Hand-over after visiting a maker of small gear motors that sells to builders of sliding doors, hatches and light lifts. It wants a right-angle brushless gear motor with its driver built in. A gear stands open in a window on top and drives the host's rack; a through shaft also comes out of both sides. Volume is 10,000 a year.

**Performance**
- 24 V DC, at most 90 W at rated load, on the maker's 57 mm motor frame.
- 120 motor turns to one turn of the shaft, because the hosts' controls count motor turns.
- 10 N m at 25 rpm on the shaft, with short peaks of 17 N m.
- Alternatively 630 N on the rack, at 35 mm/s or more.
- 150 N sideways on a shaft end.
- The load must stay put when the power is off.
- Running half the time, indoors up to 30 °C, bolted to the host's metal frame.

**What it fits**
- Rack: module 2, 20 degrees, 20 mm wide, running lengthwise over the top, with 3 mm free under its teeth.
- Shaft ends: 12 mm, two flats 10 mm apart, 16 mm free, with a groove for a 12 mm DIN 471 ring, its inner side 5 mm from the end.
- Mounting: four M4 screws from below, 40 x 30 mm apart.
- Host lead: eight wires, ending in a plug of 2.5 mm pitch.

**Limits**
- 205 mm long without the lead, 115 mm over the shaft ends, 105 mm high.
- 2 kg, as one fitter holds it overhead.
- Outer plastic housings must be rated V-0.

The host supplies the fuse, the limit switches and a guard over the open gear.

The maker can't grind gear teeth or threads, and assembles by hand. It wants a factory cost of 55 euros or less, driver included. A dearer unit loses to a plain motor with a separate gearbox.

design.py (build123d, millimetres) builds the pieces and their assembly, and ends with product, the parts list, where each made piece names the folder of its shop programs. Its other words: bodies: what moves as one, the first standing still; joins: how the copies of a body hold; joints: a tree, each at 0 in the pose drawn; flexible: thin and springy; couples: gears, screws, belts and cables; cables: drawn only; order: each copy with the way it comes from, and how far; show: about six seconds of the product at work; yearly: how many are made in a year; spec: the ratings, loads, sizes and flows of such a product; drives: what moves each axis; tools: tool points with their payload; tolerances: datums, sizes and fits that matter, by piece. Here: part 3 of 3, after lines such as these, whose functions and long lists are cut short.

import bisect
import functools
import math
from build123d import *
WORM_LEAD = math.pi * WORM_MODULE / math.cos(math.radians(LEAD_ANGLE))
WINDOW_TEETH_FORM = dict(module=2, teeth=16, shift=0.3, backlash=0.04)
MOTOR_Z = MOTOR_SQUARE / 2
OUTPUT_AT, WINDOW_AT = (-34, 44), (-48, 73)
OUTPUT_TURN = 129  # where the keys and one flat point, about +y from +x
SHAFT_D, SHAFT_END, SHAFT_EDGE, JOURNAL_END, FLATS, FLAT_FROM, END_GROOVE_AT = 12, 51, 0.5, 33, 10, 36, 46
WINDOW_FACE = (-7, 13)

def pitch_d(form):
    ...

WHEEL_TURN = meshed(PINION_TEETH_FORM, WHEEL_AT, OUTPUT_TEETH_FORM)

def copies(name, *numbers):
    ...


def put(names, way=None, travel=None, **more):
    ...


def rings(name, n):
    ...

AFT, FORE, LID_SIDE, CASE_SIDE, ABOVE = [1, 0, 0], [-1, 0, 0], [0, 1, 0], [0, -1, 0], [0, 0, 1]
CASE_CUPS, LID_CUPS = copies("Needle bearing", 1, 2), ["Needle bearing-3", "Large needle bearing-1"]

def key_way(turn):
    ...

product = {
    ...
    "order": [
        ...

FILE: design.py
        {"group": "rotor", "steps": [
            put("End shield-1"), put(rings("Rotor bearing", 1), FORE, 15), put("Bearing circlip-1", FORE, 8), put("Rotor shaft-1", FORE, 100), put("Rotor circlip-1", AFT, 90),
            put("Rotor core-1", AFT, 90), put("Magnet-1", AFT, 75), put("Rotor circlip-2", AFT, 15), put(rings("Rotor bearing", 2), AFT, 15)]},
        {"group": "rear end", "steps": [put("Rear plate-1"), put("Wave washer-1", FORE, 12)]},
        {"group": "motor", "steps": [  # while the rear is open, the Hall lead is plugged in, and both leads go up through the grommet with their plugs on
            put("Motor body-1"), put("Grommet-1", ABOVE, 12), put("@stator", FORE, 65), put("Hall plug-1", AFT, 45), put("@rear end", AFT, 20),
            put("@rotor", FORE, 95), put(copies("Body screw", 4), FORE, 20)]},
        {"group": "through shaft", "steps": [
            put("Output shaft-1"), put(copies("Gear key", 2), key_way(OUTPUT_TURN), 10),
            put("Output gear-1", CASE_SIDE, 52), put("Drive gear-1", LID_SIDE, 52),
            put("Bearing shim-1", CASE_SIDE, 34), put("Bearing shim-2", LID_SIDE, 34), put(rings("Output bearing", 1), CASE_SIDE, 34)]},
        {"group": "wheel shaft", "steps": [put("Pinion shaft-1"), put("Wheel key-1", key_way(WHEEL_TURN), 10), put("Worm wheel-1", LID_SIDE, 34)]},
        {"group": "window shaft", "steps": [put("Window shaft-1"), put("Window gear-1", LID_SIDE, 34)]},
        {"group": "lid", "steps": [put("Lid-1"), put(LID_CUPS, CASE_SIDE, 16)]},
        {"group": "driver", "steps": [put("Driver board-1"), put(["Harness socket-1", "Phase socket-1", "Sensor socket-1"], ABOVE, 10)]},
        put("Gear case-1"), put("Tip bearing-1", AFT, 92), put(CASE_CUPS, LID_SIDE, 66), put(copies("Dowel", 2), LID_SIDE, 25), put(copies("Thrust shim", 1, 2), LID_SIDE, 60),
        put("@through shaft", LID_SIDE, 90), put("@wheel shaft", LID_SIDE, 80), put("@window shaft", LID_SIDE, 80), put(["Thrust shim-3", "Large thrust shim-1"], LID_SIDE, 40),
        put(rings("Output bearing", 2), LID_SIDE, 34),  # pressed on while the shaft's far end stands on the anvil
        # before the lid, 25 g of stiff synthetic grease fill the pocket round worm and wheel and coat the spur teeth; it is no piece here
        put("@lid", LID_SIDE, 40), put(copies("Lock washer", 4), LID_SIDE, 20), put(copies("Lid screw", 4), LID_SIDE, 35),
        put("@motor", path=[[7 * WORM_LEAD, 0, 0], [75, 0, 0]], lead=WORM_LEAD, at=[0, 0, MOTOR_Z]), put(copies("Motor screw", 4), AFT, 105),
        put(["Thermal pad-1", *copies("Board washer", 2)], ABOVE, 35), put("@driver", ABOVE, 35), put(copies("Board screw", 2), ABOVE, 40),
        put(["Harness plug-1", "Phase plug-1", "Sensor plug-1"], path=[[9, 0, 0], [0, 0, 35]]),
        put("Cable clip-1", ABOVE, 35), put("Clip washer-1", ABOVE, 35), put("Clip screw-1", ABOVE, 45),
        put("Cover-1", AFT, 100), put(copies("Cover screw", 2), AFT, 105),
        put("Sleeve-1", in_place="threaded"), put("Host plug-1", FORE, 20),  # wires, sleeve and both plugs come as one harness, which goes in before the clip
    ],
    "show": [{"move": {"output": 360}, "seconds": 2.4, "steady": True}, {"move": {"output": 360}, "seconds": 0.4}, {"move": {"output": -90}, "seconds": 3, "steady": True}],
    "spec": {
        "grams": 1650,
        "volts": 24, "watts": 90, "mates": [["Gear case-1", "M4"]],
        "loads": [{"joint": "output", "newton_metres": 10}, {"on": "Output shaft-1", "newtons": 150, "way": [0, 0, -1], "at": [OUTPUT_AT[0], -(FLAT_FROM + SHAFT_END) / 2, OUTPUT_AT[1]]},
                  {"on": "Window gear-1", "newtons": 630, "way": [1, 0, 0], "at": [WINDOW_AT[0], sum(WINDOW_FACE) / 2, WINDOW_AT[1] + pitch_d(WINDOW_TEETH_FORM) / 2]}],
    },
}
